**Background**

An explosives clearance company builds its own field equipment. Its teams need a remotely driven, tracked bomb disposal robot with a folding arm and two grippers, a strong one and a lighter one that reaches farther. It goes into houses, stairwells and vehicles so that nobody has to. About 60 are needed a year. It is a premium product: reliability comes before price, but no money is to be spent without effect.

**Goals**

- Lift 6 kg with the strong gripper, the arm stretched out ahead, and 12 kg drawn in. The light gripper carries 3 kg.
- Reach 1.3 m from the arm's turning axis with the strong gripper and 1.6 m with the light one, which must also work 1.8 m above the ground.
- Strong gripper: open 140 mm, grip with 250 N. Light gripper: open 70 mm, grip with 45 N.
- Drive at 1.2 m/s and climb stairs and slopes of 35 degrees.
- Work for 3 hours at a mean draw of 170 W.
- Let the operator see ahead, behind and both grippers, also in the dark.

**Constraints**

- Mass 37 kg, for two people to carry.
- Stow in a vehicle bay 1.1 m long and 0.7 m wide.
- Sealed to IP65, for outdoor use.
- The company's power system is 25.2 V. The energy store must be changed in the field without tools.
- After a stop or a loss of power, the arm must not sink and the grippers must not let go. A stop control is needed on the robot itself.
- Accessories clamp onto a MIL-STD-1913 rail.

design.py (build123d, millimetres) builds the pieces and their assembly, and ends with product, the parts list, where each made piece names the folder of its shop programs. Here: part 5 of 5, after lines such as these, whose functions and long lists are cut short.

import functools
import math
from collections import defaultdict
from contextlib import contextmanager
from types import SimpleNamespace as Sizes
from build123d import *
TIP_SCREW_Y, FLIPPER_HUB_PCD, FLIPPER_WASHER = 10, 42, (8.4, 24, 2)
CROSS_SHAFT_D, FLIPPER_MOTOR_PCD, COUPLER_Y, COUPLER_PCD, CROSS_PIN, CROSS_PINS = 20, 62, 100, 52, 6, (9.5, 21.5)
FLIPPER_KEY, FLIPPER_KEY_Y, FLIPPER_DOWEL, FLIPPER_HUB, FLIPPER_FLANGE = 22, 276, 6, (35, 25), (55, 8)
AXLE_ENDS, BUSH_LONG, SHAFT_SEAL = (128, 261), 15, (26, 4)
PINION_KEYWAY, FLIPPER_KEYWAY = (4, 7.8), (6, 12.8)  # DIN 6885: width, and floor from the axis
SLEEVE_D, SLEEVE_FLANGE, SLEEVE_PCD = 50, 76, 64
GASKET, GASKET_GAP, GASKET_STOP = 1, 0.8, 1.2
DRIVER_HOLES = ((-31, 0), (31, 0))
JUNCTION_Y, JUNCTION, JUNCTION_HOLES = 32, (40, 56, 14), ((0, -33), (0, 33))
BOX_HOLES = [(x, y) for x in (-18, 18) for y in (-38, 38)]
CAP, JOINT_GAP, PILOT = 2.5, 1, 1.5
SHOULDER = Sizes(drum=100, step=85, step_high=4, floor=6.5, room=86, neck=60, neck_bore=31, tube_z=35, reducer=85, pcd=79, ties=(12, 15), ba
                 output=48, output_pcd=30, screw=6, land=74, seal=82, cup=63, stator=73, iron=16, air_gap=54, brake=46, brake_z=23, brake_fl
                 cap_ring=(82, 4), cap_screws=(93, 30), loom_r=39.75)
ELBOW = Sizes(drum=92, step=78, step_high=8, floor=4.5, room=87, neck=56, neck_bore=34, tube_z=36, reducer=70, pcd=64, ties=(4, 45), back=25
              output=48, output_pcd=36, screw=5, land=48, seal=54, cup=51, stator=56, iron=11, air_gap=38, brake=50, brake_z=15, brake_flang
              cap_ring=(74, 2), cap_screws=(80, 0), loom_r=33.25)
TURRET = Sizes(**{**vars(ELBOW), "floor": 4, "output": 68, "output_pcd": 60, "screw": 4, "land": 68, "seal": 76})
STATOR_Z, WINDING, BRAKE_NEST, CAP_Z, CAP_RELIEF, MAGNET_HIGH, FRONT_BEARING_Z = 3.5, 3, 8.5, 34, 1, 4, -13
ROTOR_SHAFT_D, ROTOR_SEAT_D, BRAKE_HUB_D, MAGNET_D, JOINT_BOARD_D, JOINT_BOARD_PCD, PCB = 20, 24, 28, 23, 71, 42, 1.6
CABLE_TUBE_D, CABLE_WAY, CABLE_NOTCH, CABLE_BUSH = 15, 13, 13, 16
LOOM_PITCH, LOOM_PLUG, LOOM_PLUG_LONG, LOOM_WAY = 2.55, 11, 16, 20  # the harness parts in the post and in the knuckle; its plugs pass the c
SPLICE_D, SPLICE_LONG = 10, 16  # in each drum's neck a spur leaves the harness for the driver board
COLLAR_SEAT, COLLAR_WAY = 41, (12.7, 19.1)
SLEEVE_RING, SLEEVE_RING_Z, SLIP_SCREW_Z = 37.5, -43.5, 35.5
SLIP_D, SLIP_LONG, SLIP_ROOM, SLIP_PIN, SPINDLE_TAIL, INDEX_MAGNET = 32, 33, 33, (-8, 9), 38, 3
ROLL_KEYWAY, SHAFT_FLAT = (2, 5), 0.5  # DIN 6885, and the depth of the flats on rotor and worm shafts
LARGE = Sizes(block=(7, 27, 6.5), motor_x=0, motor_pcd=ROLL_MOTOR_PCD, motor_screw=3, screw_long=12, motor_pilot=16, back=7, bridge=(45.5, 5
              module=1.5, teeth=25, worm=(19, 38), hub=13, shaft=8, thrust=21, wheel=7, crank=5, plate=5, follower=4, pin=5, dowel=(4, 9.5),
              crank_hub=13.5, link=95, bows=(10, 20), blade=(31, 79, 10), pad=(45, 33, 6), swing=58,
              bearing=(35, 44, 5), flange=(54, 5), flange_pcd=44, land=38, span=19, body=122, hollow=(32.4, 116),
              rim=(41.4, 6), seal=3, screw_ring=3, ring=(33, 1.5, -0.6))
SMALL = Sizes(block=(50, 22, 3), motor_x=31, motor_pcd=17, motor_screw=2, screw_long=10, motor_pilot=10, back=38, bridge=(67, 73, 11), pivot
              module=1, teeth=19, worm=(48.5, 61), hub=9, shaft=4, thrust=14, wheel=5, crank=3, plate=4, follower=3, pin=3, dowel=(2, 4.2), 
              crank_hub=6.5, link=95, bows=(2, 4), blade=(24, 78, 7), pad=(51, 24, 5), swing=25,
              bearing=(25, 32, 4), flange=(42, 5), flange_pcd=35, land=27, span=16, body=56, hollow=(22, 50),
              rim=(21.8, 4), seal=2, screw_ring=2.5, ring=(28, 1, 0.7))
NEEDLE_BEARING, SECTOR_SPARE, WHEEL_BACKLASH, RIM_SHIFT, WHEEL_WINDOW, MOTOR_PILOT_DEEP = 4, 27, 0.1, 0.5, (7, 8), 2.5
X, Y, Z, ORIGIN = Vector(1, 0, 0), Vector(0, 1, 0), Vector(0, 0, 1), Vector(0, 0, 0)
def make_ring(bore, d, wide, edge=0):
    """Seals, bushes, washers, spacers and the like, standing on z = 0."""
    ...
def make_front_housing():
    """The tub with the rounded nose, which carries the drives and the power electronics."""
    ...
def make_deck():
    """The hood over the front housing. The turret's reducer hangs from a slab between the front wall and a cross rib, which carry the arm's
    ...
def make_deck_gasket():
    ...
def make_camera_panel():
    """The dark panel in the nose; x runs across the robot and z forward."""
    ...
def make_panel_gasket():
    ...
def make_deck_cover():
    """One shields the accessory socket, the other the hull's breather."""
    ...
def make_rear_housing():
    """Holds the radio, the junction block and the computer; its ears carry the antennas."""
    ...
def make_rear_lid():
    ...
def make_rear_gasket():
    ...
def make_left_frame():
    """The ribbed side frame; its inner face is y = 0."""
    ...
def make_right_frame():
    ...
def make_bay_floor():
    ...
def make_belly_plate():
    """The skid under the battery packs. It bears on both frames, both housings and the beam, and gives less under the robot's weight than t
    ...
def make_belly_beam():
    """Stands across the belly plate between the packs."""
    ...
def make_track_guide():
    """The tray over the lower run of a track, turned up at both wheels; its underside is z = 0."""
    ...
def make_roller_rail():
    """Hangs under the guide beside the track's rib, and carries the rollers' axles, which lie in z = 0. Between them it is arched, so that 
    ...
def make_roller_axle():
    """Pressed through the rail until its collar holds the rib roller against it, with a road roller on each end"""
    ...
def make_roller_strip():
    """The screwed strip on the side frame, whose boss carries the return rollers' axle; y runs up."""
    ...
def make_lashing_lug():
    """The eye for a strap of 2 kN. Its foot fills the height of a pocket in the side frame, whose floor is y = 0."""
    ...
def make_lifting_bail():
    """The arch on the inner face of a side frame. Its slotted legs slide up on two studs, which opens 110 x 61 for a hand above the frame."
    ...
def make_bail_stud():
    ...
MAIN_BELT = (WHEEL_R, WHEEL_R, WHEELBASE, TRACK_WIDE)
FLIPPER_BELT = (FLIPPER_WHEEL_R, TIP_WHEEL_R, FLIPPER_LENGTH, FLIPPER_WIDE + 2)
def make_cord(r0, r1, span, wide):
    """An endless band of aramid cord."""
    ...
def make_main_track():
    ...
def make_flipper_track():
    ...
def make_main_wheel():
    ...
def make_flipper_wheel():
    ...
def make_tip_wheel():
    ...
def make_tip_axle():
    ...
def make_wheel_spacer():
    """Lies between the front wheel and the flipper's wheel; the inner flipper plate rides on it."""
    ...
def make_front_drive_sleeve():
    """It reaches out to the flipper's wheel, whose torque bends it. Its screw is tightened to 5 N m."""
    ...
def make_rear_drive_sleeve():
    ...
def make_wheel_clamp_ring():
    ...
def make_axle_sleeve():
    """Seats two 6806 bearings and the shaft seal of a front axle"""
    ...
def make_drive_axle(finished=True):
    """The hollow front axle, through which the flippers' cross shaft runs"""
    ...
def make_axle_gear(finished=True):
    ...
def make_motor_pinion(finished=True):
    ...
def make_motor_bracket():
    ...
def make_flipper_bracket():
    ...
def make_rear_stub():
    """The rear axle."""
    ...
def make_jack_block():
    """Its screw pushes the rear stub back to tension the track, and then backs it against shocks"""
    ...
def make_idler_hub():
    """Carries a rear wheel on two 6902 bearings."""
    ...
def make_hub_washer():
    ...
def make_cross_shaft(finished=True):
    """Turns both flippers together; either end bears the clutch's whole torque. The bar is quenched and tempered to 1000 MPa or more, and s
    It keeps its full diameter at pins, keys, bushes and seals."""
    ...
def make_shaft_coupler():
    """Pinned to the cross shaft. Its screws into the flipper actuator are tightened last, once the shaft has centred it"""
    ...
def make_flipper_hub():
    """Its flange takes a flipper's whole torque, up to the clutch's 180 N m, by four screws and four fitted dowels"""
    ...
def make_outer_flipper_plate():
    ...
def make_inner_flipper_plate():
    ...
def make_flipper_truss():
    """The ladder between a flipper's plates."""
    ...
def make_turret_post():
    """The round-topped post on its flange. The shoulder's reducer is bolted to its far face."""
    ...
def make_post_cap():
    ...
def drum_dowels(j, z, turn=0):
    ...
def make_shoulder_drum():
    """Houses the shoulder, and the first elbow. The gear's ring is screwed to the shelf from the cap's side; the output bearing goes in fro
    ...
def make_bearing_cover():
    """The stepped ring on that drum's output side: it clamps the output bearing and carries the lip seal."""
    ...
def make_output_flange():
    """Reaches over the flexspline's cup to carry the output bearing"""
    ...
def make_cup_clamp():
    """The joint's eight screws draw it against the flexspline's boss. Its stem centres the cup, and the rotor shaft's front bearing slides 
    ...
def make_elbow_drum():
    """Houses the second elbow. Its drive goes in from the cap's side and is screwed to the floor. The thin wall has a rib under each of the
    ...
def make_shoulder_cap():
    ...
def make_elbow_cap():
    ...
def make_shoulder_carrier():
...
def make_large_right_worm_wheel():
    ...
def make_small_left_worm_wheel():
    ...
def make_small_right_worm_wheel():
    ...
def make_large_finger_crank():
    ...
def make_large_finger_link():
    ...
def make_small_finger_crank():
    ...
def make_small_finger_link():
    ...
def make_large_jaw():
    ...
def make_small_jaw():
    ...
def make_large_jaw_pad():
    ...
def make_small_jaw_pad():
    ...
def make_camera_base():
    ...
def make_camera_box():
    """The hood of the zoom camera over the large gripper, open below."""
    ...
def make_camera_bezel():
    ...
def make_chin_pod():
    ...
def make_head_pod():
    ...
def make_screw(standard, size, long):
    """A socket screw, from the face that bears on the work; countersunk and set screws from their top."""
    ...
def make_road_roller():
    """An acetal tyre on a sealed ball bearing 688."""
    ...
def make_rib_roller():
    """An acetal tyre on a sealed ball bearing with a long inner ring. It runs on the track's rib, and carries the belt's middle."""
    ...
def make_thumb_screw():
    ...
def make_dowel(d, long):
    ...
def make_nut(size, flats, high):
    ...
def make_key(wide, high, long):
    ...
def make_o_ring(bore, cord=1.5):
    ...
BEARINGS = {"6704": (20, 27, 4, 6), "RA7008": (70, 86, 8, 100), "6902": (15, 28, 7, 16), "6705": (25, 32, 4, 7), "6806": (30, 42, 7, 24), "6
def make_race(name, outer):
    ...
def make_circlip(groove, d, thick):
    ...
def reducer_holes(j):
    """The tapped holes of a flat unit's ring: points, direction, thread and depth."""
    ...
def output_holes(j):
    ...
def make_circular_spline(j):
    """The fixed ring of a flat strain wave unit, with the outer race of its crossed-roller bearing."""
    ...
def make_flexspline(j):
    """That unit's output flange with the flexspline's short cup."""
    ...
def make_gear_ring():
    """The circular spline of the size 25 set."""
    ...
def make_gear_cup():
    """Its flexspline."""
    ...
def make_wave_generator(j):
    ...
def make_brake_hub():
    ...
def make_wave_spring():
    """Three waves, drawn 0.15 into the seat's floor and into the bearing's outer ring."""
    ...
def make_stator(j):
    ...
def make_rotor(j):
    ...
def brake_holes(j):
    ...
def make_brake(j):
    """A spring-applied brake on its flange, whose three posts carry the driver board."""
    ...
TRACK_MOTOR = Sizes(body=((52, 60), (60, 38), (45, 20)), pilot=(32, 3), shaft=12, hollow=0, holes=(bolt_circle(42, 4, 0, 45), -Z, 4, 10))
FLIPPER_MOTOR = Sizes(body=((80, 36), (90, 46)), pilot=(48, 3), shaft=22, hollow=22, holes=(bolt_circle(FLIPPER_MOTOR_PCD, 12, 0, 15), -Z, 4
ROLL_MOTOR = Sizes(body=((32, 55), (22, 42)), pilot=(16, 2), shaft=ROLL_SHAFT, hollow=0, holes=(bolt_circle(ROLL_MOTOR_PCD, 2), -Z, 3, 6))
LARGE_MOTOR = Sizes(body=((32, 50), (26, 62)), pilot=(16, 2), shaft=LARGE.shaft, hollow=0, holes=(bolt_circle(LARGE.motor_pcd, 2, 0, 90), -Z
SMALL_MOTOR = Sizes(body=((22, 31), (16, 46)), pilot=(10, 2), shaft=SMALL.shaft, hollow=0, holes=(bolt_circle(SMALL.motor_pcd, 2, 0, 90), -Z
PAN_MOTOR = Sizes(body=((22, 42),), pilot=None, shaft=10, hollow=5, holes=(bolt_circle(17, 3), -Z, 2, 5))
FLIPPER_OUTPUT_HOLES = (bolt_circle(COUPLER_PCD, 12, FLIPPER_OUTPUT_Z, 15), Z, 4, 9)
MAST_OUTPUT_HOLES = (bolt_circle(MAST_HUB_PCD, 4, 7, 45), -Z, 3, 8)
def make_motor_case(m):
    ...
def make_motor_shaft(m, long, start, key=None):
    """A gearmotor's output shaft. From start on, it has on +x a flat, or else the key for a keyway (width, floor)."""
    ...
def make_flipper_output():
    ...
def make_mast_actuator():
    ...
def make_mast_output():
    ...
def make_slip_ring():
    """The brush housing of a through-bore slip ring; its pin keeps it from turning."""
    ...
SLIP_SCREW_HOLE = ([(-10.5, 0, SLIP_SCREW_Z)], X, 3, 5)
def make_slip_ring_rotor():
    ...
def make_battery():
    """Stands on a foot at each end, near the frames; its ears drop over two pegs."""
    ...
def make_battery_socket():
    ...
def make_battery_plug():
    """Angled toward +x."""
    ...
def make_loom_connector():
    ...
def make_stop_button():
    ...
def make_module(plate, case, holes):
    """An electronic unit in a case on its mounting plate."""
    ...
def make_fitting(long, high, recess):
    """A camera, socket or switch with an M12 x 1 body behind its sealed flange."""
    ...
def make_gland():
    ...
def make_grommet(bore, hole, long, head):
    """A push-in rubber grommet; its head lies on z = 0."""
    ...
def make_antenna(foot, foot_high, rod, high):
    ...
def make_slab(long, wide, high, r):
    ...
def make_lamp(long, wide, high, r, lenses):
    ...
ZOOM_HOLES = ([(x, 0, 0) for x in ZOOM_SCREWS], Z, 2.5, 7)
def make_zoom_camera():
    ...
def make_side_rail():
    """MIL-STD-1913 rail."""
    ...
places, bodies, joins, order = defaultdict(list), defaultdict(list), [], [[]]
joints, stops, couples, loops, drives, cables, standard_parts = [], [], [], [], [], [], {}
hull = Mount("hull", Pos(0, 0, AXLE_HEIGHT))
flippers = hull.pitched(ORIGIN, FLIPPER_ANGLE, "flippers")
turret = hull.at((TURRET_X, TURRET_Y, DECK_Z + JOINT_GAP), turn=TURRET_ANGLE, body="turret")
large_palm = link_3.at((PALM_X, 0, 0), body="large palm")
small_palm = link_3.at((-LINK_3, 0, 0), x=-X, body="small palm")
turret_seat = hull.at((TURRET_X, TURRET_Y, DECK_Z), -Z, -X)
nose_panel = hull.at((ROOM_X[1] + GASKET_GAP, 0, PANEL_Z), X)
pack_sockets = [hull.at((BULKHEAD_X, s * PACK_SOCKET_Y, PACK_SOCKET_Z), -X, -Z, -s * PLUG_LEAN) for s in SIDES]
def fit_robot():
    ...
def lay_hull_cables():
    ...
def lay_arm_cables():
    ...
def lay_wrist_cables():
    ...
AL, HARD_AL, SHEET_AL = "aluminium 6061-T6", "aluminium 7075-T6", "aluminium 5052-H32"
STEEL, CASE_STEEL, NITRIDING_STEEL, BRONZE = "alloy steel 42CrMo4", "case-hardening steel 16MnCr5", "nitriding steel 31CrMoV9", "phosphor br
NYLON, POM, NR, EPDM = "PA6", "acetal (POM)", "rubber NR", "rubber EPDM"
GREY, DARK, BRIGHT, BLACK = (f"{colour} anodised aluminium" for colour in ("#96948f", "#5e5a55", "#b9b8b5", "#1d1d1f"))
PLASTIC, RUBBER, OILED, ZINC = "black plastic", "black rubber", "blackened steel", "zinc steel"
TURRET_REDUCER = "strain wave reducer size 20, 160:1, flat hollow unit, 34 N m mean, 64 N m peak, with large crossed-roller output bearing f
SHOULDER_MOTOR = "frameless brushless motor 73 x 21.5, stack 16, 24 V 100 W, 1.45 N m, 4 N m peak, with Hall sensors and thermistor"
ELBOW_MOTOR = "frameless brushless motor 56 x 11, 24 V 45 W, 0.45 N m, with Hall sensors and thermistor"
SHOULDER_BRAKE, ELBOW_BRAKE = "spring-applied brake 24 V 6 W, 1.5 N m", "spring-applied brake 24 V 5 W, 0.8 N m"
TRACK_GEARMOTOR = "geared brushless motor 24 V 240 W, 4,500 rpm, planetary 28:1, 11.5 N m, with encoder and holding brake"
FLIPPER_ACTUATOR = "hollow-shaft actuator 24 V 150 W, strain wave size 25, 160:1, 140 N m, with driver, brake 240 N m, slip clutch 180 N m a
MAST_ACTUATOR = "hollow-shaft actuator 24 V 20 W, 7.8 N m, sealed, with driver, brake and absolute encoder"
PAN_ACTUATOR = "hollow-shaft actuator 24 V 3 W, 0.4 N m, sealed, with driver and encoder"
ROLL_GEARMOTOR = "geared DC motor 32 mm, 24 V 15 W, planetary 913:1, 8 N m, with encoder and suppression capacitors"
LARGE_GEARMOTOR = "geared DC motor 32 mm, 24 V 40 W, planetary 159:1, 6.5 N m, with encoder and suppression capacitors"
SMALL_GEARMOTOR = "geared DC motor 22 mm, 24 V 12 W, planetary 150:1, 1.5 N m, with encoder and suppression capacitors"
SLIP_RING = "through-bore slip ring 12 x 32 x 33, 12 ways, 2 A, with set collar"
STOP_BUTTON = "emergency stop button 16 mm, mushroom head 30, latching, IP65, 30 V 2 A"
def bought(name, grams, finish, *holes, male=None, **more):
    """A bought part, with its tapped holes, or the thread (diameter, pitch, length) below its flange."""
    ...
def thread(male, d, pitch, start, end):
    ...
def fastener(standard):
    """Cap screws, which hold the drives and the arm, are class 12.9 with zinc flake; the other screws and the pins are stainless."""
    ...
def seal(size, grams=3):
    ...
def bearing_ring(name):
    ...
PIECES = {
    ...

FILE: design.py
    "Turret circular spline": bought(TURRET_REDUCER, 330, "steel", *reducer_holes(TURRET)),
    "Turret flexspline": bought(TURRET_REDUCER, 530, "steel", *output_holes(TURRET)),
    "Turret wave generator": bought(TURRET_REDUCER, 80, "steel"),
    "Shoulder stator": bought(SHOULDER_MOTOR, 290, "copper"),
    "Shoulder rotor": bought(SHOULDER_MOTOR, 100, "steel"),
    "Shoulder brake": bought(SHOULDER_BRAKE, 170, OILED, brake_holes(SHOULDER)),
    "Shoulder brake hub": bought(SHOULDER_BRAKE, 8, "steel"),
    "Shoulder lip seal": seal("74x82x4"),
    "Shoulder O-ring": {"bought": "ORING 86x1.5"},
    "Elbow stator": bought(ELBOW_MOTOR, 90, "copper"),
    "Elbow rotor": bought(ELBOW_MOTOR, 50, "steel"),
    "Elbow brake": bought(ELBOW_BRAKE, 115, OILED, brake_holes(ELBOW)),
    "Elbow brake hub": bought(ELBOW_BRAKE, 8, "steel"),
    "Elbow lip seal": seal("48x54x4"),
    "Elbow O-ring": {"bought": "ORING 87x1.5"},
    "Turret lip seal": seal("68x76x4"),
    "Axle seal": seal("35x42x4"),
    "Cross shaft seal": seal("20x26x4"),
    "Large wrist seal": seal("38x42x3"),
    "Small wrist seal": seal("27x31x3"),
    "Large worm seal": seal("8x12x3", 0.5),
    "Small worm seal": seal("4x8x2", 0.2),
    "Axle O-ring": {"bought": "ORING 50x1.5"},
    "Post O-ring": {"bought": "ORING 51.5x1.5"},
    "Screw O-ring": {"bought": "ORING 5x1"},
    "Antenna O-ring": {"bought": "ORING 9x1"},
    "Collar O-ring": {"bought": "ORING 41x1.5"},
    "Sleeve O-ring": {"bought": "ORING 37.5x1.5"},
    "Large palm O-ring": {"bought": "ORING 33x1.5"},
    "Small palm O-ring": {"bought": "ORING 28x1"},
    "Large screw O-ring": {"bought": "ORING 3x1"},
    "Small screw O-ring": {"bought": "ORING 2.5x1"},
    "Antenna nut": {"bought": "ISO4035 M6"},
    "Board nut": {"bought": "ISO4032 M3"},
    "Cable gland": {"bought": "GLAND M12"},
    "Lamp grommet": bought("rubber grommet 1.5 x 3.4", 0.5, RUBBER, material=EPDM),
    "Small grommet": bought("rubber grommet 1.5 x 5.5", 0.5, RUBBER, material=EPDM),
    "Grommet": bought("rubber grommet 2 x 9", 0.5, RUBBER, material=EPDM),
    "Joint cable bush": bought("rubber grommet 13 x 16", 0.5, RUBBER, material=EPDM),
    "Plug holder": bought("rubber bush 11 x 20 x 8", 2, RUBBER, material=EPDM),
    "Harness connector": bought("keyed in-line plug and socket, latching, 2 poles of 20 A and 10 signal poles", 9, PLASTIC),
    "Branch splice": bought("crimp splice connector in a heat-shrink sleeve, 4 poles, 20 A", 3, PLASTIC),
    "Wrist cable bush": bought("rubber grommet 17 x 20", 0.5, RUBBER, material=EPDM),
    "Encoder ring": bought("magnet ring of the absolute output encoder, NdFeB, diametric, 15 x 23 x 4", 7, OILED),
    "Track gearmotor": bought(TRACK_GEARMOTOR, 1300, BLACK, TRACK_MOTOR.holes),
    "Track gearmotor shaft": bought(TRACK_GEARMOTOR, 40, "steel"),
    "Flipper actuator": bought(FLIPPER_ACTUATOR, 1550, BLACK, FLIPPER_MOTOR.holes),
    "Flipper actuator output": bought(FLIPPER_ACTUATOR, 350, "steel", FLIPPER_OUTPUT_HOLES),
    "Mast actuator": bought(MAST_ACTUATOR, 230, GREY),
    "Mast actuator output": bought(MAST_ACTUATOR, 80, "steel", MAST_OUTPUT_HOLES),
    "Pan actuator": bought(PAN_ACTUATOR, 58, BLACK, PAN_MOTOR.holes),
    "Pan actuator shaft": bought(PAN_ACTUATOR, 10, "steel"),
    "Roll gearmotor": bought(ROLL_GEARMOTOR, 300, "steel", ROLL_MOTOR.holes),
    "Roll gearmotor shaft": bought(ROLL_GEARMOTOR, 14, "steel"),
    "Large grip gearmotor": bought(LARGE_GEARMOTOR, 370, "steel", LARGE_MOTOR.holes),
    "Large grip gearmotor shaft": bought(LARGE_GEARMOTOR, 23, "steel"),
    "Small grip gearmotor": bought(SMALL_GEARMOTOR, 110, "steel", SMALL_MOTOR.holes),
    "Small grip gearmotor shaft": bought(SMALL_GEARMOTOR, 5, "steel"),
    "Slip ring": bought(SLIP_RING, 30, PLASTIC),
    "Slip ring rotor": bought(SLIP_RING, 22, "brass", SLIP_SCREW_HOLE),
    "Index magnet": bought("NdFeB magnet 3 x 3", 0.2, "nickel"),
    "Index switch": bought("potted Hall home switch 5 x 5, 3.3 V", 0.5, PLASTIC),
    "Large thrust washer": bought("bronze thrust washer 8x14x1", 1, "bronze", material=BRONZE),
    "Small thrust washer": bought("bronze thrust washer 4x9x1", 0.5, "bronze", material=BRONZE),
    "Large thrust bearing": bought("needle thrust bearing AXK 0821 with two washers AS 0821, 8x21x4", 6, "steel"),
    "Small thrust bearing": bought("needle thrust bearing AXK 0414 with two washers AS 0414, 4x14x4", 3, "steel"),
    "Large spindle circlip": bought("snap ring for shafts, SW 35", 2, OILED, material="spring steel", flexible=True),
    "Small spindle circlip": bought("snap ring for shafts, SW 25", 1, OILED, material="spring steel", flexible=True),
    "Axle circlip": bought("circlip DIN 471, 30 x 1.5", 3, OILED, material="spring steel", flexible=True),
    "Output circlip": bought("snap ring for shafts, SW 70", 7, OILED, material="spring steel", flexible=True),
    "Wave spring": bought("wave spring washer 23x26.8x0.3, 1.4 high when free, 18 N at 0.7", 0.4, OILED, material="spring steel", flexible=True),
    "Cross shaft bush": bought("polymer plain bush 20x23x15, with 0.1 of play when pressed in", 2, PLASTIC, material=POM),
    "Flipper key": bought("parallel key DIN 6885 A, 6x6x22", 5, "steel"),
    "Flipper washer": bought("large washer ISO 7093, 8.4x24x2, black stainless", 6, OILED, material="stainless steel"),
    "Road roller": bought("guide roller 8x26x12, acetal tyre on a sealed stainless ball bearing", 9, PLASTIC),
    "Rib roller": bought("guide roller 10x18x8, acetal tyre on a sealed stainless ball bearing, inner ring 12 long", 4, PLASTIC),
    "Main track cord": bought("endless wound aramid cord band, 1831 x 33 x 0.6, 10 kN, dipped for rubber", 45, PLASTIC, material="fabric"),
    "Flipper track cord": bought("endless wound aramid cord band, 948 x 13 x 0.6, 4 kN, dipped for rubber", 9, PLASTIC, material="fabric"),
    "Battery pack": bought("lithium-ion battery pack 7S4P, 25.2 V 14 Ah, 40 A, 60 A peak, sealed to IP67, with protection board, fuse, thermistor and lead", 1800, PLASTIC),
    "Battery socket": bought("M12 power socket, L-coded, 4 poles of 16 A, two to each lead", 14, "stainless steel", threads=[thread(True, 12, 1, 0, -12), thread(True, 12, 1, 2, 10)]),
    "Battery plug": bought("angled M12 power plug, L-coded, 4 poles of 16 A, with knurled ring, IP67", 22, PLASTIC, threads=[thread(False, 12, 1, 0, 9)]),
    "Battery peg": bought("round threaded spacer M3, 6 x 8", 1.4, "stainless steel", ([ORIGIN], Z, 3, 8)),
    "Thumb screw": bought("knurled thumb screw DIN 653, M3x8, stainless, with locking patch", 2.5, OILED, male=(3, 0.5, 8)),
    "Track motor driver": bought("brushless servo driver 24 V, 15 A, 30 A peak, CAN, with brake output", 110, BLACK),
    "Junction block": bought("plug-in terminal block, 16 ways, 8 A", 35, "green plastic"),
    "Radio": bought("data and video radio 12 V 8 W with satellite receiver, and sockets for outside antennas", 160, BLACK),
    "Computer": bought("embedded computer 12 V 15 W with inertial sensor, CAN, Ethernet switch and 8 video inputs", 220, BLACK),
    "Camera": bought("sealed bullet camera M12, 12 V 1 W, with infrared lamps", 12, BLACK, male=(12, 1, 16)),
    "Tether socket": bought("M12 panel socket, 8 poles, Ethernet", 12, "stainless steel", male=(12, 1, 12)),
    "Charging socket": bought("M12 power socket, 4 poles, 12 A", 12, "stainless steel", male=(12, 1, 12)),
    "Accessory socket": bought("M12 panel socket, 5 poles, 12 V and CAN", 12, "stainless steel", male=(12, 1, 12)),
    "Main switch": bought("sealed latching push switch M12, 36 V 2 A", 12, "stainless steel", male=(12, 1, 16)),
    "Stop button": bought(STOP_BUTTON, 20, "#c0281e plastic", male=(16, 1, 14)),
    "Stop button nut": bought("ring nut M16 x 1", 2, PLASTIC, threads=[thread(False, 16, 1, 0, 4)]),
    "Breather vent": bought("membrane breather vent M12, IP67", 12, "stainless steel", male=(12, 1, 6)),
    "Control antenna": bought("whip antenna with spring foot, M6 stud", 70, PLASTIC, male=(6, 1, 8)),
    "Video antenna": bought("rod antenna with spring foot, M6 stud", 90, PLASTIC, male=(6, 1, 8)),
    "Satellite antenna": bought("self-adhesive satellite patch antenna", 15, "dark grey plastic"),
    "Warning plate": bought("engraved self-adhesive plate 110 x 13 x 0.5, PRESS STOP BEFORE LIFTING", 2, "#e0b020 anodised aluminium", material=AL),
    "Nose lamp": bought("potted LED lamp 12 V 3 W, white and infrared", 5, "white plastic"),
    "Camera lamp": bought("potted LED lamp 12 V 1 W, white and infrared", 1, "white plastic"),
    "Zoom camera": bought("zoom block camera 12 V 3 W", 95, BLACK, ZOOM_HOLES),
    "Camera window": bought("glass window 31 x 2", 4, "clear", material="glass"),
    "Accessory rail": bought("accessory rail MIL-STD-1913, 60 long", 22, BLACK, material=AL),
    **{f"Bearing {name} {ring} ring": bearing_ring(name) for name in BEARINGS for ring in ("inner", "outer")},
}

if __name__ == "__main__":
    fit_robot()
    lay_hull_cables()
    lay_arm_cables()
    lay_wrist_cables()

    def copies(piece, shape):
        return [place * shape for place in places[piece]]

    assembly = Compound(children=[
        *copies("Front housing", make_front_housing()),  # Front housing
        *copies("Deck", make_deck()),  # Deck
        *copies("Deck gasket", make_deck_gasket()),  # Deck gasket
        *copies("Camera panel", make_camera_panel()),  # Camera panel
        *copies("Panel gasket", make_panel_gasket()),  # Panel gasket
        *copies("Deck cover", make_deck_cover()),  # Deck cover
        *copies("Rear housing", make_rear_housing()),  # Rear housing
        *copies("Rear lid", make_rear_lid()),  # Rear lid
        *copies("Rear gasket", make_rear_gasket()),  # Rear gasket
        *copies("Left side frame", make_left_frame()),  # Left side frame
        *copies("Right side frame", make_right_frame()),  # Right side frame
        *copies("Bay floor", make_bay_floor()),  # Bay floor
        *copies("Belly plate", make_belly_plate()),  # Belly plate
        *copies("Belly beam", make_belly_beam()),  # Belly beam
        *copies("Track guide", make_track_guide()),  # Track guide
        *copies("Roller rail", make_roller_rail()),  # Roller rail
        *copies("Roller axle", make_roller_axle()),  # Roller axle
        *copies("Roller strip", make_roller_strip()),  # Roller strip
        *copies("Lashing lug", make_lashing_lug()),  # Lashing lug
        *copies("Lifting bail", make_lifting_bail()),  # Lifting bail
        *copies("Bail stud", make_bail_stud()),  # Bail stud
        *copies("Main track", make_main_track()),  # Main track
        *copies("Flipper track", make_flipper_track()),  # Flipper track
        *copies("Main wheel", make_main_wheel()),  # Main wheel
        *copies("Flipper wheel", make_flipper_wheel()),  # Flipper wheel
        *copies("Tip wheel", make_tip_wheel()),  # Tip wheel
        *copies("Tip axle", make_tip_axle()),  # Tip axle
        *copies("Tip spacer", make_tip_spacer()),  # Tip spacer
        *copies("Wheel spacer", make_wheel_spacer()),  # Wheel spacer
        *copies("Front drive sleeve", make_front_drive_sleeve()),  # Front drive sleeve
        *copies("Rear drive sleeve", make_rear_drive_sleeve()),  # Rear drive sleeve
        *copies("Wheel clamp ring", make_wheel_clamp_ring()),  # Wheel clamp ring
        *copies("Axle sleeve", make_axle_sleeve()),  # Axle sleeve
        *copies("Drive axle", make_drive_axle()),  # Drive axle
        *copies("Axle gear", make_axle_gear()),  # Axle gear
        *copies("Motor pinion", make_motor_pinion()),  # Motor pinion
        *copies("Motor bracket", make_motor_bracket()),  # Motor bracket
        *copies("Flipper bracket", make_flipper_bracket()),  # Flipper bracket
        *copies("Rear stub", make_rear_stub()),  # Rear stub
        *copies("Jack block", make_jack_block()),  # Jack block
        *copies("Idler hub", make_idler_hub()),  # Idler hub
        *copies("Hub washer", make_hub_washer()),  # Hub washer
        *copies("Cross shaft", make_cross_shaft()),  # Cross shaft
        *copies("Shaft coupler", make_shaft_coupler()),  # Shaft coupler
        *copies("Flipper hub", make_flipper_hub()),  # Flipper hub
        *copies("Outer flipper plate", make_outer_flipper_plate()),  # Outer flipper plate
        *copies("Inner flipper plate", make_inner_flipper_plate()),  # Inner flipper plate
        *copies("Flipper truss", make_flipper_truss()),  # Flipper truss
        *copies("Turret post", make_turret_post()),  # Turret post
        *copies("Post cap", make_post_cap()),  # Post cap
        *copies("Shoulder drum", make_shoulder_drum()),  # Shoulder drum
        *copies("Bearing cover", make_bearing_cover()),  # Bearing cover
        *copies("Output flange", make_output_flange()),  # Output flange
        *copies("Cup clamp", make_cup_clamp()),  # Cup clamp
        *copies("Elbow drum", make_elbow_drum()),  # Elbow drum
        *copies("Shoulder cap", make_shoulder_cap()),  # Shoulder cap
        *copies("Elbow cap", make_elbow_cap()),  # Elbow cap
        *copies("Shoulder motor carrier", make_shoulder_carrier()),  # Shoulder motor carrier
        *copies("Elbow motor carrier", make_elbow_carrier()),  # Elbow motor carrier
        *copies("Rotor shaft", make_rotor_shaft()),  # Rotor shaft
        *copies("Long cable tube", make_cable_tube(SHOULDER)),  # Long cable tube
        *copies("Cable tube", make_cable_tube(ELBOW)),  # Cable tube
        *copies("Joint driver board", make_joint_board()),  # Joint driver board
        *copies("Power board", make_power_board()),  # Power board
        *copies("Wrist driver board", make_wrist_board()),  # Wrist driver board
        *copies("Knuckle", make_knuckle()),  # Knuckle
        *copies("Upper arm tube", make_upper_arm_tube()),  # Upper arm tube
        *copies("Forearm tube", make_forearm_tube()),  # Forearm tube
        *copies("Wrist tube", make_wrist_tube()),  # Wrist tube
        *copies("Mast tube", make_mast_tube()),  # Mast tube
        *copies("Mast hub", make_mast_hub()),  # Mast hub
        *copies("Mast neck", make_mast_neck()),  # Mast neck
        *copies("Mast head", make_mast_head()),  # Mast head
        *copies("Mast head lid", make_mast_head_lid()),  # Mast head lid
        *copies("Wrist housing", make_wrist_housing()),  # Wrist housing
        *copies("Wrist gasket", make_wrist_gasket()),  # Wrist gasket
        *copies("Wrist cover", make_wrist_cover()),  # Wrist cover
        *copies("Wrist collar", make_wrist_collar()),  # Wrist collar
        *copies("Roll motor plate", make_roll_motor_plate()),  # Roll motor plate
        *copies("Large wrist nose", make_wrist_nose()),  # Large wrist nose
        *copies("Small wrist nose", make_small_nose()),  # Small wrist nose
        *copies("Wrist sleeve", make_wrist_sleeve()),  # Wrist sleeve
        *copies("Large spindle", make_large_spindle()),  # Large spindle
        *copies("Large bearing spacer", make_large_spacer()),  # Large bearing spacer
        *copies("Large palm", make_large_palm()),  # Large palm
        *copies("Large worm", make_large_worm()),  # Large worm
        *copies("Large left worm wheel", make_large_left_worm_wheel()),  # Large left worm wheel
        *copies("Large right worm wheel", make_large_right_worm_wheel()),  # Large right worm wheel
        *copies("Large finger crank", make_large_finger_crank()),  # Large finger crank
        *copies("Large finger link", make_large_finger_link()),  # Large finger link
        *copies("Large jaw", make_large_jaw()),  # Large jaw
        *copies("Large jaw pad", make_large_jaw_pad()),  # Large jaw pad
        *copies("Small spindle", make_small_spindle()),  # Small spindle
        *copies("Small bearing spacer", make_small_spacer()),  # Small bearing spacer
        *copies("Small palm", make_small_palm()),  # Small palm
        *copies("Small worm", make_small_worm()),  # Small worm
        *copies("Small left worm wheel", make_small_left_worm_wheel()),  # Small left worm wheel
        *copies("Small right worm wheel", make_small_right_worm_wheel()),  # Small right worm wheel
        *copies("Small finger crank", make_small_finger_crank()),  # Small finger crank
        *copies("Small finger link", make_small_finger_link()),  # Small finger link
        *copies("Small jaw", make_small_jaw()),  # Small jaw
        *copies("Small jaw pad", make_small_jaw_pad()),  # Small jaw pad
        *copies("Camera base", make_camera_base()),  # Camera base
        *copies("Camera box", make_camera_box()),  # Camera box
        *copies("Camera bezel", make_camera_bezel()),  # Camera bezel
        *copies("Chin camera pod", make_chin_pod()),  # Chin camera pod
        *copies("Head camera pod", make_head_pod()),  # Head camera pod
        *copies("Shoulder circular spline", make_gear_ring()),  # Shoulder circular spline
        *copies("Shoulder flexspline", make_gear_cup()),  # Shoulder flexspline
        *copies("Shoulder wave generator", make_wave_generator(SHOULDER)),  # Shoulder wave generator
        *copies("Elbow circular spline", make_circular_spline(ELBOW)),  # Elbow circular spline
        *copies("Elbow flexspline", make_flexspline(ELBOW)),  # Elbow flexspline
        *copies("Elbow wave generator", make_wave_generator(ELBOW)),  # Elbow wave generator
        *copies("Turret circular spline", make_circular_spline(TURRET)),  # Turret circular spline
        *copies("Turret flexspline", make_flexspline(TURRET)),  # Turret flexspline
        *copies("Turret wave generator", make_wave_generator(TURRET)),  # Turret wave generator
        *copies("Shoulder stator", make_stator(SHOULDER)),  # Shoulder stator
        *copies("Shoulder rotor", make_rotor(SHOULDER)),  # Shoulder rotor
        *copies("Shoulder brake", make_brake(SHOULDER)),  # Shoulder brake
        *copies("Shoulder brake hub", make_brake_hub()),  # Shoulder brake hub
        *copies("Shoulder lip seal", make_ring(SHOULDER.land, SHOULDER.seal, 4)),  # Shoulder lip seal
        *copies("Shoulder O-ring", make_o_ring(SHOULDER.room)),  # Shoulder O-ring
        *copies("Elbow stator", make_stator(ELBOW)),  # Elbow stator
        *copies("Elbow rotor", make_rotor(ELBOW)),  # Elbow rotor
        *copies("Elbow brake", make_brake(ELBOW)),  # Elbow brake
        *copies("Elbow brake hub", make_brake_hub()),  # Elbow brake hub
        *copies("Elbow lip seal", make_ring(ELBOW.land, ELBOW.seal, 4)),  # Elbow lip seal
        *copies("Elbow O-ring", make_o_ring(ELBOW.room)),  # Elbow O-ring
        *copies("Turret lip seal", make_ring(TURRET.land, TURRET.seal, 4)),  # Turret lip seal
        *copies("Axle seal", make_ring(35, 42, 4)),  # Axle seal
        *copies("Cross shaft seal", make_ring(CROSS_SHAFT_D, *SHAFT_SEAL)),  # Cross shaft seal
        *copies("Large wrist seal", make_ring(LARGE.land, LARGE.land + 4, 3)),  # Large wrist seal
        *copies("Small wrist seal", make_ring(SMALL.land, SMALL.land + 4, 3)),  # Small wrist seal
        *copies("Large worm seal", make_ring(LARGE.shaft, LARGE.shaft + 4, LARGE.seal)),  # Large worm seal
        *copies("Small worm seal", make_ring(SMALL.shaft, SMALL.shaft + 4, SMALL.seal)),  # Small worm seal
        *copies("Axle O-ring", make_o_ring(SLEEVE_D)),  # Axle O-ring
        *copies("Post O-ring", make_o_ring(51.5)),  # Post O-ring
        *copies("Screw O-ring", make_o_ring(5, 1)),  # Screw O-ring
        *copies("Antenna O-ring", make_o_ring(9, 1)),  # Antenna O-ring
        *copies("Collar O-ring", make_o_ring(COLLAR_SEAT)),  # Collar O-ring
        *copies("Sleeve O-ring", make_o_ring(SLEEVE_RING)),  # Sleeve O-ring
        *copies("Large palm O-ring", make_o_ring(*LARGE.ring[:2])),  # Large palm O-ring
        *copies("Small palm O-ring", make_o_ring(*SMALL.ring[:2])),  # Small palm O-ring
        *copies("Large screw O-ring", make_o_ring(LARGE.screw_ring, 1)),  # Large screw O-ring
        *copies("Small screw O-ring", make_o_ring(SMALL.screw_ring, 1)),  # Small screw O-ring
        *copies("Antenna nut", make_nut(6, 10, 3)),  # Antenna nut
        *copies("Board nut", make_nut(3, 5.5, 2.4)),  # Board nut
        *copies("Cable gland", make_gland()),  # Cable gland
        *copies("Lamp grommet", make_grommet(1.5, 3.4, 6, 1)),  # Lamp grommet
        *copies("Small grommet", make_grommet(1.5, 5.5, 4, GASKET_GAP)),  # Small grommet
        *copies("Grommet", make_grommet(2, 9, 5, CAP)),  # Grommet
        *copies("Joint cable bush", make_grommet(CABLE_WAY, CABLE_BUSH, 5, 1)),  # Joint cable bush
        *copies("Plug holder", make_ring(LOOM_PLUG - 0.2, LOOM_WAY + 0.2, 8, 0.5)),  # Plug holder
        *copies("Harness connector", make_loom_connector()),  # Harness connector
        *copies("Branch splice", make_ring(0, SPLICE_D, SPLICE_LONG, 0.5)),  # Branch splice
        *copies("Wrist cable bush", make_grommet(17, 20, 6, 1)),  # Wrist cable bush
        *copies("Encoder ring", make_ring(CABLE_TUBE_D + 0.05, MAGNET_D, MAGNET_HIGH)),  # Encoder ring
        *copies("Track gearmotor", make_motor_case(TRACK_MOTOR)),  # Track gearmotor
        *copies("Track gearmotor shaft", make_motor_shaft(TRACK_MOTOR, 28, 11, PINION_KEYWAY)),  # Track gearmotor shaft
        *copies("Flipper actuator", make_motor_case(FLIPPER_MOTOR)),  # Flipper actuator
        *copies("Flipper actuator output", make_flipper_output()),  # Flipper actuator output
        *copies("Mast actuator", make_mast_actuator()),  # Mast actuator

        *copies("Mast actuator output", make_mast_output()),  # Mast actuator output
        *copies("Pan actuator", make_motor_case(PAN_MOTOR)),  # Pan actuator
        *copies("Pan actuator shaft", make_motor_shaft(PAN_MOTOR, 14, 5)),  # Pan actuator shaft
        *copies("Roll gearmotor", make_motor_case(ROLL_MOTOR)),  # Roll gearmotor
        *copies("Roll gearmotor shaft", make_motor_shaft(ROLL_MOTOR, 26, 7, ROLL_KEYWAY)),  # Roll gearmotor shaft
        *copies("Large grip gearmotor", make_motor_case(LARGE_MOTOR)),  # Large grip gearmotor
        *copies("Large grip gearmotor shaft", make_motor_shaft(LARGE_MOTOR, 52, 8)),  # Large grip gearmotor shaft
        *copies("Small grip gearmotor", make_motor_case(SMALL_MOTOR)),  # Small grip gearmotor
        *copies("Small grip gearmotor shaft", make_motor_shaft(SMALL_MOTOR, 42, 8)),  # Small grip gearmotor shaft
        *copies("Slip ring", make_slip_ring()),  # Slip ring
        *copies("Slip ring rotor", make_slip_ring_rotor()),  # Slip ring rotor
        *copies("Index magnet", make_ring(0, INDEX_MAGNET, INDEX_MAGNET)),  # Index magnet
        *copies("Index switch", make_ring(0, 5, 5)),  # Index switch
        *copies("Large thrust washer", make_ring(8.1, 14, 1)),  # Large thrust washer
        *copies("Small thrust washer", make_ring(4.1, 9, 1)),  # Small thrust washer
        *copies("Large thrust bearing", make_ring(LARGE.shaft + 0.1, LARGE.thrust, NEEDLE_BEARING)),  # Large thrust bearing
        *copies("Small thrust bearing", make_ring(SMALL.shaft + 0.1, SMALL.thrust, NEEDLE_BEARING)),  # Small thrust bearing
        *copies("Large spindle circlip", make_circlip(34, 38.6, 1.2)),  # Large spindle circlip
        *copies("Small spindle circlip", make_circlip(24, 27.5, 1.2)),  # Small spindle circlip
        *copies("Axle circlip", make_circlip(28.6, 35.6, 1.5)),  # Axle circlip
        *copies("Output circlip", make_circlip(68.4, 74, 1.5)),  # Output circlip
        *copies("Wave spring", make_wave_spring()),  # Wave spring
        *copies("Cross shaft bush", make_ring(CROSS_SHAFT_D + 0.2, 23.08, BUSH_LONG, 0.3)),  # Cross shaft bush
        *copies("Flipper key", make_key(6, 6, FLIPPER_KEY)),  # Flipper key
        *copies("Flipper washer", make_ring(*FLIPPER_WASHER)),  # Flipper washer
        *copies("Road roller", make_road_roller()),  # Road roller
        *copies("Rib roller", make_rib_roller()),  # Rib roller
        *copies("Main track cord", make_cord(*MAIN_BELT)),  # Main track cord
        *copies("Flipper track cord", make_cord(*FLIPPER_BELT)),  # Flipper track cord
        *copies("Battery pack", make_battery()),  # Battery pack
        *copies("Battery socket", make_battery_socket()),  # Battery socket
        *copies("Battery plug", make_battery_plug()),  # Battery plug
        *copies("Battery peg", make_ring(3, 6, 8, 0.4)),  # Battery peg
        *copies("Thumb screw", make_thumb_screw()),  # Thumb screw
        *copies("Track motor driver", make_module((72, 44), (52, 44, 20), DRIVER_HOLES)),  # Track motor driver
        *copies("Junction block", make_module((40, 76), JUNCTION, JUNCTION_HOLES)),  # Junction block
        *copies("Radio", make_module((56, 86), (56, 66, 22), BOX_HOLES)),  # Radio
        *copies("Computer", make_module((70, 86), (70, 66, 22), BOX_HOLES)),  # Computer
        *copies("Camera", make_fitting(16, 3, 1)),  # Camera
        *copies("Tether socket", make_fitting(12, 9, 6)),  # Tether socket
        *copies("Charging socket", make_fitting(12, 9, 6)),  # Charging socket
        *copies("Accessory socket", make_fitting(12, 7, 5)),  # Accessory socket
        *copies("Main switch", make_fitting(16, 4, -2)),  # Main switch
        *copies("Stop button", make_stop_button()),  # Stop button
        *copies("Stop button nut", make_ring(16, 20, 4, 0.4)),  # Stop button nut
        *copies("Breather vent", make_fitting(6, 5, 1)),  # Breather vent
        *copies("Control antenna", make_antenna(16, 151, 5, 516)),  # Control antenna
        *copies("Video antenna", make_antenna(19, 206, 10, 382)),  # Video antenna
        *copies("Satellite antenna", make_slab(54, 38, 3, 8)),  # Satellite antenna
        *copies("Warning plate", make_slab(110, 13, 0.5, 1)),  # Warning plate
        *copies("Nose lamp", make_lamp(25.6, 15.6, 4, 3, [(x, y) for x in (-8, 0, 8) for y in (-3.5, 3.5)])),  # Nose lamp
        *copies("Camera lamp", make_lamp(7.6, 22.6, 1.5, 2.2, [(0, y) for y in (-7, 0, 7)])),  # Camera lamp
        *copies("Zoom camera", make_zoom_camera()),  # Zoom camera
        *copies("Camera window", make_ring(0, 31, 2)),  # Camera window
        *copies("Accessory rail", make_side_rail()),  # Accessory rail
        *copies("Bearing 6704 inner ring", make_race("6704", False)),  # Bearing 6704 inner ring
        *copies("Bearing 6704 outer ring", make_race("6704", True)),  # Bearing 6704 outer ring
        *copies("Bearing RA7008 inner ring", make_race("RA7008", False)),  # Bearing RA7008 inner ring
        *copies("Bearing RA7008 outer ring", make_race("RA7008", True)),  # Bearing RA7008 outer ring
        *copies("Bearing 6902 inner ring", make_race("6902", False)),  # Bearing 6902 inner ring
        *copies("Bearing 6902 outer ring", make_race("6902", True)),  # Bearing 6902 outer ring
        *copies("Bearing 6705 inner ring", make_race("6705", False)),  # Bearing 6705 inner ring
        *copies("Bearing 6705 outer ring", make_race("6705", True)),  # Bearing 6705 outer ring
        *copies("Bearing 6806 inner ring", make_race("6806", False)),  # Bearing 6806 inner ring
        *copies("Bearing 6806 outer ring", make_race("6806", True)),  # Bearing 6806 outer ring
        *copies("Bearing 6707 inner ring", make_race("6707", False)),  # Bearing 6707 inner ring
        *copies("Bearing 6707 outer ring", make_race("6707", True)),  # Bearing 6707 outer ring
        *copies("Button screw M2.5x6, thread lock", make_screw("ISO7380", 2.5, 6)),  # Button screw M2.5x6, thread lock
        *copies("Button screw M2.5x8, thread lock", make_screw("ISO7380", 2.5, 8)),  # Button screw M2.5x8, thread lock
        *copies("Button screw M3x10, thread lock", make_screw("ISO7380", 3, 10)),  # Button screw M3x10, thread lock
        *copies("Button screw M3x14, thread lock", make_screw("ISO7380", 3, 14)),  # Button screw M3x14, thread lock
        *copies("Button screw M3x8, thread lock", make_screw("ISO7380", 3, 8)),  # Button screw M3x8, thread lock
        *copies("Button screw M4x10, thread lock", make_screw("ISO7380", 4, 10)),  # Button screw M4x10, thread lock
        *copies("Button screw M4x12, thread lock", make_screw("ISO7380", 4, 12)),  # Button screw M4x12, thread lock
        *copies("Button screw M4x16, thread lock", make_screw("ISO7380", 4, 16)),  # Button screw M4x16, thread lock
        *copies("Button screw M4x20, thread lock", make_screw("ISO7380", 4, 20)),  # Button screw M4x20, thread lock
        *copies("Button screw M4x5, thread lock", make_screw("ISO7380", 4, 5)),  # Button screw M4x5, thread lock
        *copies("Button screw M4x6, thread lock", make_screw("ISO7380", 4, 6)),  # Button screw M4x6, thread lock
        *copies("Button screw M4x8, thread lock", make_screw("ISO7380", 4, 8)),  # Button screw M4x8, thread lock
        *copies("Button screw M5x16, thread lock", make_screw("ISO7380", 5, 16)),  # Button screw M5x16, thread lock
        *copies("Button screw M5x25, thread lock", make_screw("ISO7380", 5, 25)),  # Button screw M5x25, thread lock
        *copies("Button screw M5x8, thread lock", make_screw("ISO7380", 5, 8)),  # Button screw M5x8, thread lock
        *copies("Button screw M6x12, thread lock", make_screw("ISO7380", 6, 12)),  # Button screw M6x12, thread lock
        *copies("Button screw M6x25, thread lock", make_screw("ISO7380", 6, 25)),  # Button screw M6x25, thread lock
        *copies("Button screw M8x16, thread lock", make_screw("ISO7380", 8, 16)),  # Button screw M8x16, thread lock
        *copies("Cap screw M2.5x20, thread lock", make_screw("ISO4762", 2.5, 20)),  # Cap screw M2.5x20, thread lock
        *copies("Cap screw M2x10, thread lock", make_screw("ISO4762", 2, 10)),  # Cap screw M2x10, thread lock
        *copies("Cap screw M3x12, thread lock", make_screw("ISO4762", 3, 12)),  # Cap screw M3x12, thread lock
        *copies("Cap screw M3x20, thread lock", make_screw("ISO4762", 3, 20)),  # Cap screw M3x20, thread lock
        *copies("Cap screw M3x25, thread lock", make_screw("ISO4762", 3, 25)),  # Cap screw M3x25, thread lock
        *copies("Cap screw M3x30, thread lock", make_screw("ISO4762", 3, 30)),  # Cap screw M3x30, thread lock
        *copies("Cap screw M3x40, thread lock", make_screw("ISO4762", 3, 40)),  # Cap screw M3x40, thread lock
        *copies("Cap screw M3x8, thread lock", make_screw("ISO4762", 3, 8)),  # Cap screw M3x8, thread lock
        *copies("Cap screw M4x12, thread lock", make_screw("ISO4762", 4, 12)),  # Cap screw M4x12, thread lock
        *copies("Cap screw M4x14, thread lock", make_screw("ISO4762", 4, 14)),  # Cap screw M4x14, thread lock
        *copies("Cap screw M4x25, thread lock", make_screw("ISO4762", 4, 25)),  # Cap screw M4x25, thread lock
        *copies("Cap screw M5x70, thread lock", make_screw("ISO4762", 5, 70)),  # Cap screw M5x70, thread lock
        *copies("Cap screw M6x25, thread lock", make_screw("ISO4762", 6, 25)),  # Cap screw M6x25, thread lock
        *copies("Countersunk screw M2.5x10, thread lock", make_screw("ISO10642", 2.5, 10)),  # Countersunk screw M2.5x10, thread lock
        *copies("Countersunk screw M2.5x12, thread lock", make_screw("ISO10642", 2.5, 12)),  # Countersunk screw M2.5x12, thread lock
        *copies("Countersunk screw M2.5x16, thread lock", make_screw("ISO10642", 2.5, 16)),  # Countersunk screw M2.5x16, thread lock
        *copies("Countersunk screw M2.5x6, thread lock", make_screw("ISO10642", 2.5, 6)),  # Countersunk screw M2.5x6, thread lock
        *copies("Countersunk screw M2.5x8, thread lock", make_screw("ISO10642", 2.5, 8)),  # Countersunk screw M2.5x8, thread lock
        *copies("Countersunk screw M2x6, thread lock", make_screw("ISO10642", 2, 6)),  # Countersunk screw M2x6, thread lock
        *copies("Countersunk screw M2x8, thread lock", make_screw("ISO10642", 2, 8)),  # Countersunk screw M2x8, thread lock
        *copies("Countersunk screw M3x10, thread lock", make_screw("ISO10642", 3, 10)),  # Countersunk screw M3x10, thread lock
        *copies("Countersunk screw M3x12, thread lock", make_screw("ISO10642", 3, 12)),  # Countersunk screw M3x12, thread lock
        *copies("Countersunk screw M4x10, thread lock", make_screw("ISO10642", 4, 10)),  # Countersunk screw M4x10, thread lock
        *copies("Countersunk screw M4x12, thread lock", make_screw("ISO10642", 4, 12)),  # Countersunk screw M4x12, thread lock
        *copies("Countersunk screw M4x20, thread lock", make_screw("ISO10642", 4, 20)),  # Countersunk screw M4x20, thread lock
        *copies("Dowel pin 2x16", make_dowel(2, 16)),  # Dowel pin 2x16
        *copies("Dowel pin 3x16", make_dowel(3, 16)),  # Dowel pin 3x16
        *copies("Dowel pin 3x24", make_dowel(3, 24)),  # Dowel pin 3x24
        *copies("Dowel pin 3x32", make_dowel(3, 32)),  # Dowel pin 3x32
        *copies("Dowel pin 4x10", make_dowel(4, 10)),  # Dowel pin 4x10
        *copies("Dowel pin 4x24", make_dowel(4, 24)),  # Dowel pin 4x24
        *copies("Dowel pin 5x24", make_dowel(5, 24)),  # Dowel pin 5x24
        *copies("Dowel pin 5x35", make_dowel(5, 35)),  # Dowel pin 5x35
        *copies("Dowel pin 5x45", make_dowel(5, 45)),  # Dowel pin 5x45
        *copies("Dowel pin 6x12", make_dowel(6, 12)),  # Dowel pin 6x12
        *copies("Dowel pin 6x32", make_dowel(6, 32)),  # Dowel pin 6x32
        *copies("Set screw M3x4, thread lock", make_screw("ISO4026", 3, 4)),  # Set screw M3x4, thread lock
        *copies("Set screw M4x6, thread lock", make_screw("ISO4026", 4, 6)),  # Set screw M4x6, thread lock
    ])

    product = {
        "name": "Tracked EOD robot with flippers and a two-gripper arm",
        "yearly": 60,
        "pieces": {**PIECES, **{piece: fastener(standard) for piece, standard in standard_parts.items()}},
        "bodies": bodies,
        # "glue" is epoxy on the tubes and pads, retaining compound on shafts and stators, and sealant on lamps and glass.
        # Shafts under pressed bearings are drawn at their nominal size and made to k5
        # Sealant under the camera hoods, nose rings, mast head lid, output flanges and the drums' sunk screws is not drawn; thread lock seals the through-tapped holes
        "joins": joins,
        # The elbow drum's register centres its reducer; the two dowels have room in the reducer and only keep it from slipping round.
        # Each flipper's hub and outer plate are reamed together for their dowels.
        "tolerances": {"Elbow drum": {"features": [{"at": list(p), "position": 0.05} for p in drum_dowels(ELBOW, 2)]}, "together": [["Outer flipper plate", "Flipper hub"]]},
        "joints": joints,  # each range is the controller's, which also keeps the links off each other and off the hull
        "stops": stops,
        "couples": couples,
        "loops": loops,
        "drives": drives,
        # It rolls on its tracks, which these two sprockets drive
        "rolls": {"along": [1, 0, 0], "wheels": [["left track", "Main wheel-2"], ["right track", "Main wheel-4"]]},
        # Rated stretched out ahead, with the flippers down. There it tips at 7.1 kg: with 6 kg the centre of mass lies 26 to 31 behind the flippers' tips,
        #   12 to 15 N m in hand, and the controller's ramp of 1 s takes 5.5 of them. To the side the arm must be drawn in.
        # That lift asks 167 N m of the shoulder. Its gear bears 229 in every lift and 408 in a bump; the mean over a job must stay under 140.
        "tools": [{"on": "Large jaw-1", "at": large_palm.point((175, 4, 0)), "payload_kg": 6},
                  {"on": "Small jaw-1", "at": small_palm.point((200, 2.5, 0)), "payload_kg": 3}],
        # Rails: two buses of 25.2 V, 40 A (60 A peak), each from its own pack by cores of 4 mm2, so that no pack can charge the other. On the power board the front
        #   pack's 40 A contactor feeds the right track (fuse 25 A) and the flippers (15 A), the rear pack's the left track (25 A) and the arm (20 A). The stop button
        #   on the tail opens both coils, and so does the computer on the operator's stop or a lost link; the precharge is off but for a pulse at each start, so all
        #   brakes then close. Either pack feeds, by a 7.5 A fuse, an ideal diode and the main switch, the coils and two rails of 12 V, 2 A, which stay on in a stop.
        #   Each driver board makes its 3.3 V.
        # Track motors with brakes and encoders: a servo driver each, 15 A and 30 A peak. Flipper, mast and pan actuators: own drivers, on 25.2 V and CAN.
        # The arm's loom runs through the hollow shafts and passes no board: two cores of 1.5 mm2 (ETFE, 22 A; all motors at their rating take 16.5 A),
        #   and a signal cable with CAN, 12 V for the arm's cameras and lamps, and five micro-coaxial video lines, which end on the computer.
        # Turret, shoulder and elbows: motor, brake, Hall sensors, thermistor and encoder on a joint driver board each, 6 A peak, on a spur of the loom
        #   (the turret's from the power board, the others from a splice in the drum's neck).
        # Mast: a branch of the loom with 25.2 V and CAN for both actuators, and 12 V and video for the camera.
        # Roll motors (limited to 1.1 A) with their index switches, large and small jaw motor (1.9 and 0.7 A), lamps, four cameras and the zoom's serial line:
        #   the wrist driver board; the jaws and head cameras through slip rings.
        # Nose camera and lamp, accessory socket: 12 V. Computer, radio, rear camera, sockets, main switch and stop button, all in the tail: the junction block
        #   on the 6 mm trunk, which brings 12 V, CAN, video, and the switch, stop, start, enable and charge lines from the front housing.
        "cables": cables,
        "order": order[0],
        "show": [{"move": {"roll": 300, "flippers": 50, "shoulder": 50, "elbow 1": 50, "elbow 2": -15, "mast lift": 90}, "seconds": 1.5},
                 {"move": {"flippers": -18, "shoulder": 92, "elbow 1": 35, "elbow 2": -5, "mast lift": 130, "mast pan": 90, "large roll": 90, "large grip": 50}, "seconds": 1.5},
                 {"move": {"large grip": 12}, "seconds": 0.5},
                 {"move": {"turret": 50, "shoulder": 65, "elbow 1": 70, "elbow 2": -20, "mast lift": 80, "small grip": 25}, "seconds": 1.3},
                 {"move": {"roll": 100, "turret": -20, "elbow 2": -170, "mast pan": -60, "small roll": 180, "small grip": 0}, "seconds": 1.5}],
        "spec": {"grams": 37000, "volts": 25.2, "watts": 170, "ip": 65, "run_hours": 3, "use": "vehicle, outdoor",
                 "loads": [{"on": "Large jaw-1", "newtons": 118}, {"on": "Small jaw-1", "newtons": 30}]},  # 12 kg drawn in, and 3 kg
    }
